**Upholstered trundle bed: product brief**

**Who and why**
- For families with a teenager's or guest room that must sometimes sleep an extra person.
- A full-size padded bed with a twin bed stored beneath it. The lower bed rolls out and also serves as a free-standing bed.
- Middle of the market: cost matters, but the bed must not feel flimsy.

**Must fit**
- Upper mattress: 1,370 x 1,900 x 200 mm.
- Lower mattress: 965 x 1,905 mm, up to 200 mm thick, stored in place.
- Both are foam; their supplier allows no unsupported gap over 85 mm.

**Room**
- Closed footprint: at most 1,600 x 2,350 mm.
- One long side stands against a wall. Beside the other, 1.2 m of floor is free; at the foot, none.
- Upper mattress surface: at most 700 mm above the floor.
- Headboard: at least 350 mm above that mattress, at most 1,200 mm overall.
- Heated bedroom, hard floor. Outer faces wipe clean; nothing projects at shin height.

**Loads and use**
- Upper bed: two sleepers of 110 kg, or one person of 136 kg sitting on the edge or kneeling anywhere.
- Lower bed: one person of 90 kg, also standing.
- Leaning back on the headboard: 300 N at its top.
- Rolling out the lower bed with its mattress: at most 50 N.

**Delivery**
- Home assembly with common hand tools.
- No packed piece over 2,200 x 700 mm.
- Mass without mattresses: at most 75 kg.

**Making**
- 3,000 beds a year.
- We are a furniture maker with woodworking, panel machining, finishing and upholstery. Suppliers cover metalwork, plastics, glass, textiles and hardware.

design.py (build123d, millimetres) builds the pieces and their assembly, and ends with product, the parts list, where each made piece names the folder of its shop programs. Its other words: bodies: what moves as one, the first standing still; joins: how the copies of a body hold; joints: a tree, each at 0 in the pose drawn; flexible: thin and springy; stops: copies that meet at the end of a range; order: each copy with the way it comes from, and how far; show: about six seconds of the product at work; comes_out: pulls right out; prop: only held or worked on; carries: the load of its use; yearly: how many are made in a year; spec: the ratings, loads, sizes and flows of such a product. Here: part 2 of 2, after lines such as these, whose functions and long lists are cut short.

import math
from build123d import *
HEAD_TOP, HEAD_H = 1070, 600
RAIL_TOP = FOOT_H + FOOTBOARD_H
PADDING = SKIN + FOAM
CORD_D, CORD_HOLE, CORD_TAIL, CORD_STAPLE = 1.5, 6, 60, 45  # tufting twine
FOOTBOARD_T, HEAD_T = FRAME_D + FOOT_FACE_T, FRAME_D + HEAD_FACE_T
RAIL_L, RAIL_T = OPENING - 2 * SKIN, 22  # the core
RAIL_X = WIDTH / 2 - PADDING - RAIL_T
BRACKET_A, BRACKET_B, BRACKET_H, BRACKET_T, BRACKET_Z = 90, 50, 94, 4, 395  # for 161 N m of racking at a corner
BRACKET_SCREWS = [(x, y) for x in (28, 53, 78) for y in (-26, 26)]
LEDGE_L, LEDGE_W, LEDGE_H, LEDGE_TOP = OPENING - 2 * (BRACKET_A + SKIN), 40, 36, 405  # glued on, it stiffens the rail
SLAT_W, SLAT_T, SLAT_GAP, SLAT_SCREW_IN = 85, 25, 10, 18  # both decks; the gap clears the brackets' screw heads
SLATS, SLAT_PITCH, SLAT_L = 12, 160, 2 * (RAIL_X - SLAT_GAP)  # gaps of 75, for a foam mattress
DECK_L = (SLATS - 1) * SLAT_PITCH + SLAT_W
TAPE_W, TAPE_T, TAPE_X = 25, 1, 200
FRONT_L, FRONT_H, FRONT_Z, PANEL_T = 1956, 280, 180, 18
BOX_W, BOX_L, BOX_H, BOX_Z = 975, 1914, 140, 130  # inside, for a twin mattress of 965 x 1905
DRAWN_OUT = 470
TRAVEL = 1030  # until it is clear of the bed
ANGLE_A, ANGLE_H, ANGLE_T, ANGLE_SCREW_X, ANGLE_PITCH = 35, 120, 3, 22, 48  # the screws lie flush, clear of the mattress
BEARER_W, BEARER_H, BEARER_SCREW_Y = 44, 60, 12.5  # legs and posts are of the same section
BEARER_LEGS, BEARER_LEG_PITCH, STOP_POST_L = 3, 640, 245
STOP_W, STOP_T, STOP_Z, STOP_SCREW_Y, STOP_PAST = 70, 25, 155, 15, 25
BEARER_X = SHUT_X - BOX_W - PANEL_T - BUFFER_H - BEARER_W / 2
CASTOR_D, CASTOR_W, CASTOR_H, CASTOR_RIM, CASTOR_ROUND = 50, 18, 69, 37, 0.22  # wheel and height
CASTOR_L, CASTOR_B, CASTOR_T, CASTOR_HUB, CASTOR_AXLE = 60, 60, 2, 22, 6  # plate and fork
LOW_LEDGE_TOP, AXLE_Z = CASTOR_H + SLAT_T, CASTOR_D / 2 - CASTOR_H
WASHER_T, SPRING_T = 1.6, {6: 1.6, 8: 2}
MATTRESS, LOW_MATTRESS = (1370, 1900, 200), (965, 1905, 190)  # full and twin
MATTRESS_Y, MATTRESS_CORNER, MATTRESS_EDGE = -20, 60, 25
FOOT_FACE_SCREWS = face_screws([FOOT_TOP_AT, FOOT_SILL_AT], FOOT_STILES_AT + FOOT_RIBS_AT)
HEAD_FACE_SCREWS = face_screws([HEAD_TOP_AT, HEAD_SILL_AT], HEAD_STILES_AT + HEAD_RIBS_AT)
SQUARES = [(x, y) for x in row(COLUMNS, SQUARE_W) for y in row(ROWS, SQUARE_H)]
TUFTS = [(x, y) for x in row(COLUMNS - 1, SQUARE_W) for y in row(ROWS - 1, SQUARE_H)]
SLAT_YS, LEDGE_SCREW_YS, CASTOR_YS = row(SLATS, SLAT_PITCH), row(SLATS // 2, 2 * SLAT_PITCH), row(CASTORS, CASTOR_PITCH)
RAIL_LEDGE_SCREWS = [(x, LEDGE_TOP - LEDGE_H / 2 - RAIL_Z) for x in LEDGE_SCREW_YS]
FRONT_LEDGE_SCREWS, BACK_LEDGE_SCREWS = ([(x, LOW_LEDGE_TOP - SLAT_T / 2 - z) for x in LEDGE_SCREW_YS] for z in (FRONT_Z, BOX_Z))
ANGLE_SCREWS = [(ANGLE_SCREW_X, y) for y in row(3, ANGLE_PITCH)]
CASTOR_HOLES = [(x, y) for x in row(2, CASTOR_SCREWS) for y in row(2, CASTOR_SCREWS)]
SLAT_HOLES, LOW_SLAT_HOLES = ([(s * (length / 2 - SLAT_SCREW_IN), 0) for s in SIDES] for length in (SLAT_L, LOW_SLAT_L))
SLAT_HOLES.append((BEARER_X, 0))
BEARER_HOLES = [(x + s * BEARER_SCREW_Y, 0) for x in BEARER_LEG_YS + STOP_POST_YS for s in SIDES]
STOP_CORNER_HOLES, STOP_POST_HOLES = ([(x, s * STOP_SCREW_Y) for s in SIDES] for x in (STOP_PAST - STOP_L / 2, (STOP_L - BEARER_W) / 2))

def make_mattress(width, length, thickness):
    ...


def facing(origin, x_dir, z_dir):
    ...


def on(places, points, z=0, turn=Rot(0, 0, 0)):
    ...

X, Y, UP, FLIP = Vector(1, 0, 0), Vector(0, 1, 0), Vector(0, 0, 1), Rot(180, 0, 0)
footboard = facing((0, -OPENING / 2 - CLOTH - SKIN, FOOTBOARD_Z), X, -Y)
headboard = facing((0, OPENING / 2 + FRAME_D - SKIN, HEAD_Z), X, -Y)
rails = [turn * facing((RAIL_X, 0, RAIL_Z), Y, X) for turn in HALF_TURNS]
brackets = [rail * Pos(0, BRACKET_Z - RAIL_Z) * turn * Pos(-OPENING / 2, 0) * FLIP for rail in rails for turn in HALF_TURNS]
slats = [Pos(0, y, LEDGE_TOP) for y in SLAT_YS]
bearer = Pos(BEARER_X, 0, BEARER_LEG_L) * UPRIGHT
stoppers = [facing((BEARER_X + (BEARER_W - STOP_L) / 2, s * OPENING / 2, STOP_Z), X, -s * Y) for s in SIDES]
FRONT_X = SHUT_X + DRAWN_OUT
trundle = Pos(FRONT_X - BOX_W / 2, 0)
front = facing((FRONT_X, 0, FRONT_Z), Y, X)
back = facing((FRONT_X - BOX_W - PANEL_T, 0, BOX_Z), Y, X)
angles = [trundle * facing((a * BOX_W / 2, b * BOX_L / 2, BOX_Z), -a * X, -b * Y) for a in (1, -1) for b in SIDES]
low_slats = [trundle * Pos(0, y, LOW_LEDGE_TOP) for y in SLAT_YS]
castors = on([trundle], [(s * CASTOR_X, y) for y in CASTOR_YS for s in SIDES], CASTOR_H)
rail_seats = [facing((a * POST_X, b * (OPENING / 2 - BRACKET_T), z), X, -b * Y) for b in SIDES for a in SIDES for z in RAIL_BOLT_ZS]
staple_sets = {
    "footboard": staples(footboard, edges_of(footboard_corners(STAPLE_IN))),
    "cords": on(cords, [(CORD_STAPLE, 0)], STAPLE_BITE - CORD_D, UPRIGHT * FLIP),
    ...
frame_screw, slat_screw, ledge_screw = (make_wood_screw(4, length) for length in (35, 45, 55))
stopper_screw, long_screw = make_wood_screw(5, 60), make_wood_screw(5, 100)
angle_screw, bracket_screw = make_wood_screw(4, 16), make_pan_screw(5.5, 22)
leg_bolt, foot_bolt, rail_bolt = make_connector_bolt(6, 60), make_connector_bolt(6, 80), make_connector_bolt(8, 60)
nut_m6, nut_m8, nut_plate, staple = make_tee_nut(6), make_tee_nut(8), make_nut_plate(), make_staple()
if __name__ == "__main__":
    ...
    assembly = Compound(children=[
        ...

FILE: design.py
        *[at * Pos(0, 0, WASHER_T + SPRING_T[8]) * rail_bolt for at in rail_seats],  # Rail bolt
        *[at * frame_screw for at in on([footboard], FOOT_FACE_SCREWS, FOOTBOARD_T) + on([headboard], HEAD_FACE_SCREWS, HEAD_T)],  # Frame screw
        *[at * ledge_screw for at in on(rails, RAIL_LEDGE_SCREWS, -LEDGE_W, FLIP)],  # Ledge screw

        *[at * slat_screw for at in on(slats, SLAT_HOLES, SLAT_T)],  # Slat screw
        *[at * long_screw for at in on([front], FRONT_LEDGE_SCREWS, -SLAT_W, FLIP) + on([back], BACK_LEDGE_SCREWS, PANEL_T + SLAT_W)],  # Trundle ledge screw
        *[at * slat_screw for at in on(low_slats, LOW_SLAT_HOLES, SLAT_T)],  # Trundle slat screw
        *[at * long_screw for at in on([bearer], BEARER_HOLES, BEARER_H)],  # Bearer screw
        *[at * stopper_screw for at in on(stoppers, STOP_CORNER_HOLES, STOP_T) + on(stoppers, STOP_POST_HOLES, 0, FLIP)],  # Stopper screw
        *[at * bracket_screw for at in on(brackets, BRACKET_SCREWS, BRACKET_T)],  # Bracket screw
        *[at * angle_screw for at in on(angles, ANGLE_SCREWS, ANGLE_T)],  # Angle screw
        *[at * angle_screw for at in on([at * facing((0, 0, 0), UP, X) for at in angles], ANGLE_SCREWS, ANGLE_T)],  # Angle screw
        *[at * bracket_screw for at in on(castors, CASTOR_HOLES, -CASTOR_T, FLIP)],  # Castor screw
        *[at * staple for places in staple_sets.values() for at in places],  # Staple
        Pos(0, MATTRESS_Y, LEDGE_TOP + SLAT_T) * make_mattress(*MATTRESS),  # Mattress-1
        trundle * Pos(0, 0, LOW_LEDGE_TOP + SLAT_T) * make_mattress(*LOW_MATTRESS),  # Trundle mattress-1
    ])


def n(name, first, last=None):
    """The names of copies first to last; with one number, of that copy."""
    return [f"{name}-{k}" for k in range(first, (last or first) + 1)]


def batch(name, size, k):
    return n(name, size * (k - 1) + 1, size * k)


def put(copies, way=None, travel=60):
    return {"put": copies, "from": list(way), "travel": travel} if way else {"put": copies}


STAPLES, count = {}, 0
for group, places in staple_sets.items():
    STAPLES[group] = n("Staple", count + 1, count + len(places))
    count += len(places)


def upholster(panel, k, pads, group, out, tufting=()):
    """Pads and cover go on from the front; backing and staples from behind."""
    return [*(put([pad], out, 120) for pad in pads), put(n(f"{panel} cover", k), out, 120),  # laid on, then folded round and turned in
            *tufting, put(n(f"{panel} backing", k), -out), put(STAPLES[group], -out)]


def rail_steps(k, out):
    return [put(n("Rail core", k)), *upholster("Rail", k, batch("Rail pad", 2, k), f"rail {k}", out), put(n("Rail ledge", k) + batch("Rail bracket", 2, k), -out),
            put(batch("Ledge screw", 6, k) + batch("Bracket screw", 12, k), -out)]


def bolt_steps(flat, spring, bolts, way, travel):
    return [put(copies, way, travel) for copies in (flat, spring, bolts)]


def made(material, finish, *names):
    return {name: {"folder": name.lower().replace(" ", "_"), "material": material, "finish": finish} for name in names}

def unit(name, grams, *thread, material="zinc steel"):
    """A bought steel fastener; thread: male, d, pitch, from z, to z."""
    threads = {"threads": [{"male": thread[0], "d": thread[1], "pitch": thread[2], "from": [0, 0, thread[3]], "to": [0, 0, thread[4]]}]} if thread else {}
    return {"bought": name, "material": material, "finish": "zinc steel", "grams": grams, **threads}


CASTOR = "fixed castor, nylon wheel 50 x 18, plate 60 x 60, 75 kg"
WHEELS = [f"wheel {k}" for k in range(1, len(castors) + 1)]
FOOT_FRAME = ["Top batten-1", "Footboard sill-1", *n("Footboard stile", 1, 2), *n("Footboard rib", 1, 2)]
HEAD_FRAME = ["Top batten-2", "Headboard sill-1", *n("Headboard stile", 1, 2), *n("Headboard rib", 1, 4)]
FOOT_PADS, HEAD_PADS = ([f"{panel} pad-1", f"{panel} left pad-1"] for panel in ("Footboard", "Headboard"))
BLOCKS, CORDS = n("Headboard square", 1, len(SQUARES)), n("Tufting cord", 1, len(TUFTS))
DECK, LOW_DECK = n("Slat", 1, SLATS), n("Trundle slat", 1, SLATS)
TUFTING = [*({"put": [cord], "in_place": "threaded"} for cord in CORDS), put(STAPLES["cords"], Y)]
WEBBING = {"bought": f"polypropylene webbing {TAPE_W} x {TAPE_T}, {DECK_L} off the roll", "material": "fabric", "finish": "black fabric", "grams": 28}


def roll_to(x, seconds):
    return {"move": {"trundle": x, **{wheel: round(math.degrees(2 * x / CASTOR_D)) for wheel in WHEELS}}, "seconds": seconds}


product = {
    "name": "Upholstered bed with roll-out trundle",
    "yearly": 3000,
    "pieces": {
        **made("pine", "pine", "Top batten", "Footboard sill", "Footboard stile", "Footboard rib", "Headboard sill", "Headboard stile", "Headboard rib",
               "Headboard leg", "Rail core", "Rail ledge", "Trundle ledge", "Slat", "Trundle slat", "Bearer", "Bearer leg", "Stop post", "Stopper"),
        **made("MDF", "MDF", "Footboard face"),
        **made("plywood", "plywood", "Headboard face", "Front core"),
        **made("plywood", "oak", "Trundle end", "Trundle back"),  # plywood faced with oak veneer
        **made("foam", "#efe6c8 foam", "Footboard pad", "Footboard left pad", "Headboard pad", "Headboard left pad", "Headboard square", "Rail pad", "Front pad"),
        **made("fabric", "#f6f5f2 plastic", "Footboard cover", "Headboard cover", "Rail cover", "Front cover", "Leg cover"),  # PU faux leather
        **made("fabric", "black fabric", "Footboard backing", "Rail backing", "Front backing"),  # non-woven PP
        **made("fabric", "black plastic", "Headboard backing"),  # PU-coated cloth
        **made("structural steel S355", "zinc steel", "Rail bracket", "Corner angle", "Nut plate"),
        **made("PP", "black plastic", "Foot"),
        "Castor fork": unit(CASTOR, 101),
        "Castor wheel": {"bought": CASTOR, "material": "PA6", "finish": "black plastic", "grams": 27},
        "Slat tape": WEBBING, "Trundle tape": WEBBING,
        "Tufting cord": {"bought": f"nylon tufting twine {CORD_D}", "material": "fabric", "finish": "white fabric", "grams": 0.1, "flexible": True},
        "Buffer": {"bought": "FOOT 30x10"},
        "Tee nut M6": unit("tee nut M6 x 12, four prongs, steel", 4.4, False, 6, 1, -10.7, 1.3, material="mild steel"),
        "Tee nut M8": unit("tee nut M8 x 15, four prongs, steel", 7.1, False, 8, 1.25, -13.5, 1.5, material="mild steel"),

        "Washer M6": {"bought": "ISO7089 M6"}, "Washer M8": {"bought": "ISO7089 M8"},
        "Leg washer": unit("large or penny washer ISO7093 M6, 18 x 1.6, zinc steel", 2.8, material="mild steel"),
        "Spring washer M6": unit("spring lock washer M6, DIN 127 B, 6.1 x 11.8 x 1.6", 0.9),
        "Spring washer M8": unit("spring lock washer M8, DIN 127 B, 8.1 x 14.8 x 2", 1.6),
        "Foot bolt": unit("furniture connector bolt M6 x 80, 4 mm hex socket, zinc steel", 15.8, True, 6, 1, -80, -50),
        "Leg bolt": unit("furniture connector bolt M6 x 60, 4 mm hex socket, zinc steel", 12.4, True, 6, 1, -60, -30),
        "Rail bolt": unit("furniture connector bolt M8 x 60, 5 mm hex socket, zinc steel", 24.6, True, 8, 1.25, -60, -12),
        "Staple": unit("staple 80/10, crown 12.8 x leg 10, upholstery", 0.15),
        "Frame screw": {"bought": "WOOD 4x35"}, "Slat screw": {"bought": "WOOD 4x45"}, "Trundle slat screw": {"bought": "WOOD 4x45"}, "Ledge screw": {"bought": "WOOD 4x55"},
        "Stopper screw": {"bought": "WOOD 5x60"}, "Trundle ledge screw": {"bought": "WOOD 5x100"}, "Bearer screw": {"bought": "WOOD 5x100"},
        "Angle screw": {"bought": "WOOD 4x16"}, "Bracket screw": {"bought": "TAPPING 5.5x22"}, "Castor screw": {"bought": "TAPPING 5.5x22"},
        "Mattress": {"bought": "foam mattress, full, 1370 x 1900 x 200", "material": "fabric", "finish": "#2b2b38 fabric", "grams": 16000, "prop": True},
        "Trundle mattress": {"bought": "foam mattress, twin, 965 x 1905 x 190", "material": "fabric", "finish": "#2b2b38 fabric", "grams": 10500, "prop": True},
    },
    "bodies": {
        "bed": ["Footboard face-1"],
        "trundle": ["Front core-1", *n("Front pad", 1, 2), "Front cover-1", "Front backing-1", "Trundle back-1", "Trundle mattress-1", *LOW_DECK,
                    *n("Trundle end", 1, 2), *n("Corner angle", 1, 4), *n("Trundle ledge", 1, 2), *n("Trundle tape", 1, 2),
                    *n("Castor fork", 1, 8), *n("Castor screw", 1, 32), *n("Angle screw", 1, 24),
                    *n("Trundle ledge screw", 1, 12), *n("Trundle slat screw", 1, 24), *STAPLES["front"], *STAPLES["low deck"]],
        **{wheel: n("Castor wheel", k) for k, wheel in enumerate(WHEELS, 1)},
    },
    "joins": [
        *[[copy, "Footboard face-1", "glue"] for copy in FOOT_FRAME + FOOT_PADS],
        *[[copy, "Headboard face-1", "glue"] for copy in HEAD_FRAME + HEAD_PADS],
        *[[copy, HEAD_PADS[x < 0], "glue"] for copy, (x, _) in zip(BLOCKS, SQUARES)],
        *[[copy, "Headboard cover-1", "sew"] for copy in CORDS],
        *[[copy, f"Rail core-{k}", "glue"] for k in (1, 2) for copy in batch("Rail pad", 2, k) + n("Rail ledge", k)],
        *[[copy, "Front core-1", "glue"] for copy in n("Front pad", 1, 2) + ["Trundle ledge-1"]], ["Trundle ledge-2", "Trundle back-1", "glue"],
        *[[f"Buffer-{k}", f"Stop post-{k}", "glue"] for k in (1, 2)],
        *[["Mattress-1", copy, "rests"] for copy in DECK],
        *[["Trundle mattress-1", copy, "rests"] for copy in LOW_DECK],
    ],
    "joints": [
        {"name": "trundle", "type": "slide", "on": "bed", "moves": "trundle", "at": [FRONT_X, 0, BOX_Z], "axis": [1, 0, 0],
         "range": [-DRAWN_OUT, TRAVEL - DRAWN_OUT], "comes_out": True},  # no runner guides it: its fixed castors roll it straight
        *[{"name": wheel, "type": "hinge", "on": "trundle", "moves": wheel, "at": list(at.position + AXLE_Z * UP), "axis": [0, 1, 0]} for wheel, at in zip(WHEELS, castors)],
    ],
    "stops": [{"joint": "trundle", "at": -DRAWN_OUT, "between": ["Trundle back-1", buffer]} for buffer in n("Buffer", 1, 2)],
    "order": [
        {"group": "footboard", "steps": [  # a jig holds the frame until the face board is glued on
            put(["Footboard sill-1"]), put(n("Tee nut M6", 1, 2), UP), put(FOOT_FRAME[2:], UP), put(["Top batten-1"], UP), put(n("Nut plate", 1, 4), -Y), put(n("Tee nut M8", 1, 4), -Y),
            put(["Footboard face-1"], -Y), put(n("Frame screw", 1, 16), -Y), *upholster("Footboard", 1, FOOT_PADS, "footboard", -Y), put(n("Foot", 1, 2), -UP),
            *bolt_steps(n("Washer M6", 1, 2), n("Spring washer M6", 7, 8), n("Foot bolt", 1, 2), -UP, 110)]},
        *[{"group": f"leg {k}", "steps": [put(n("Headboard leg", k)), put(batch("Nut plate", 2, k + 2), Y), put(batch("Tee nut M8", 2, k + 2), Y), put(n("Leg cover", k), -Y, 120), put(STAPLES[f"leg {k}"], Y)]} for k in (1, 2)],
        {"group": "headboard", "steps": [
            put(["Headboard face-1"]), put(n("Tee nut M6", 3, 8), -Y), put(HEAD_FRAME[:2], Y), put(HEAD_FRAME[2:], Y), put(n("Frame screw", 17, 36), -Y),
            *upholster("Headboard", 1, HEAD_PADS + BLOCKS, "headboard", -Y, TUFTING), put(["@leg 1"], Y), put(["@leg 2"], Y),
            *bolt_steps(n("Leg washer", 1, 6), n("Spring washer M6", 1, 6), n("Leg bolt", 1, 6), Y, 80)]},
        {"group": "rail 1", "steps": rail_steps(1, X)},
        {"group": "rail 2", "steps": rail_steps(2, -X)},
        {"group": "bearer", "steps": [
            put(["Bearer-1"]), put(n("Bearer leg", 1, BEARER_LEGS) + n("Stop post", 1, 2), -UP), put(n("Bearer screw", 1, len(BEARER_HOLES)), UP, 120), put(n("Buffer", 1, 2), X),
            put(["Stopper-1"], -Y), put(["Stopper-2"], Y), put(n("Stopper screw", 5, 6), -Y, 80), put(n("Stopper screw", 7, 8), Y, 80)]},
        {"group": "deck", "steps": [put(n("Slat tape", 1, 2)), put(DECK, UP), put(STAPLES["deck"], -UP)]},
        {"group": "low deck", "steps": [put(n("Trundle tape", 1, 2)), put(LOW_DECK, UP), put(STAPLES["low deck"], -UP)]},
        {"group": "front", "steps": [put(["Front core-1"]), *upholster("Front", 1, n("Front pad", 1, 2), "front", X),
                                     put(["Trundle ledge-1"], -X), put(n("Trundle ledge screw", 1, 6), -X, 120)]},
        {"group": "back", "steps": [put(["Trundle back-1"]), put(["Trundle ledge-2"], X), put(n("Trundle ledge screw", 7, 12), X, 120)]},
        *[{"group": f"end {k}", "steps": [  # the angles go on the ends first: in the box, the ledges stand before their lowest screws
            put(n("Trundle end", k)), put(n("Corner angle", k) + n("Corner angle", k + 2), inside),
            put(batch("Angle screw", 3, k) + batch("Angle screw", 3, k + 2), inside)]} for k, inside in ((1, Y), (2, -Y))],
        {"group": "trundle", "steps": [  # the empty box is turned over for its castors
            put(["@front"]), put(["@end 1"], -X, 120), put(n("Angle screw", 13, 15), -X), put(["@end 2"], -X, 120), put(n("Angle screw", 16, 18), -X),
            put(["@back"], -X, 120), put(n("Angle screw", 19, 24), X), put(n("Castor fork", 1, 8) + n("Castor wheel", 1, 8), -UP, 80), put(n("Castor screw", 1, 32), -UP, 100),
            put(["@low deck"], UP, 350), put(n("Trundle slat screw", 1, 24), UP), put(["Trundle mattress-1"], UP, 250)]},
        put(["@headboard"]), put(["@rail 1"], -Y), put(["@rail 2"], -Y), *bolt_steps(n("Washer M8", 5, 8), n("Spring washer M8", 5, 8), n("Rail bolt", 5, 8), -Y, 65),
        put(["@bearer"], -Y), put(n("Stopper screw", 3, 4), -Y, 80), put(["@footboard"], -Y),
        *bolt_steps(n("Washer M8", 1, 4), n("Spring washer M8", 1, 4), n("Rail bolt", 1, 4), Y, 65), put(n("Stopper screw", 1, 2), Y, 80),
        put(["@deck"], UP, 700), put(n("Slat screw", 1, 36), UP), put(["@trundle"], X, TRAVEL - DRAWN_OUT), put(["Mattress-1"], UP, 700),
    ],
    "show": [roll_to(-DRAWN_OUT, 1.5), roll_to(TRAVEL - DRAWN_OUT, 3), roll_to(0, 1.5)],
    "carries": [{"on": DECK, "newtons": 2200}, {"on": LOW_DECK, "newtons": 890}],  # two sleepers of 110 kg, and one of 90
    "spec": {"size": [None, None, HEAD_TOP], "loads": [
        {"on": "Rail core-1", "newtons": 1340, "way": [0, 0, -1], "at": [RAIL_X + RAIL_T / 2, 0, RAIL_TOP - PADDING]},  # a sitter on the rail
        {"on": "Slat-6", "newtons": 670, "way": [0, 0, -1], "at": [(BEARER_X + RAIL_X) / 2, SLAT_YS[5], LEDGE_TOP + SLAT_T]},  # that sitter kneeling on two slats
        {"on": "Trundle slat-6", "newtons": 890, "way": [0, 0, -1]},  # the lower sleeper standing on one slat
        {"on": "Top batten-2", "newtons": 300, "way": [0, 1, 0]}]},  # a hand on the headboard
}
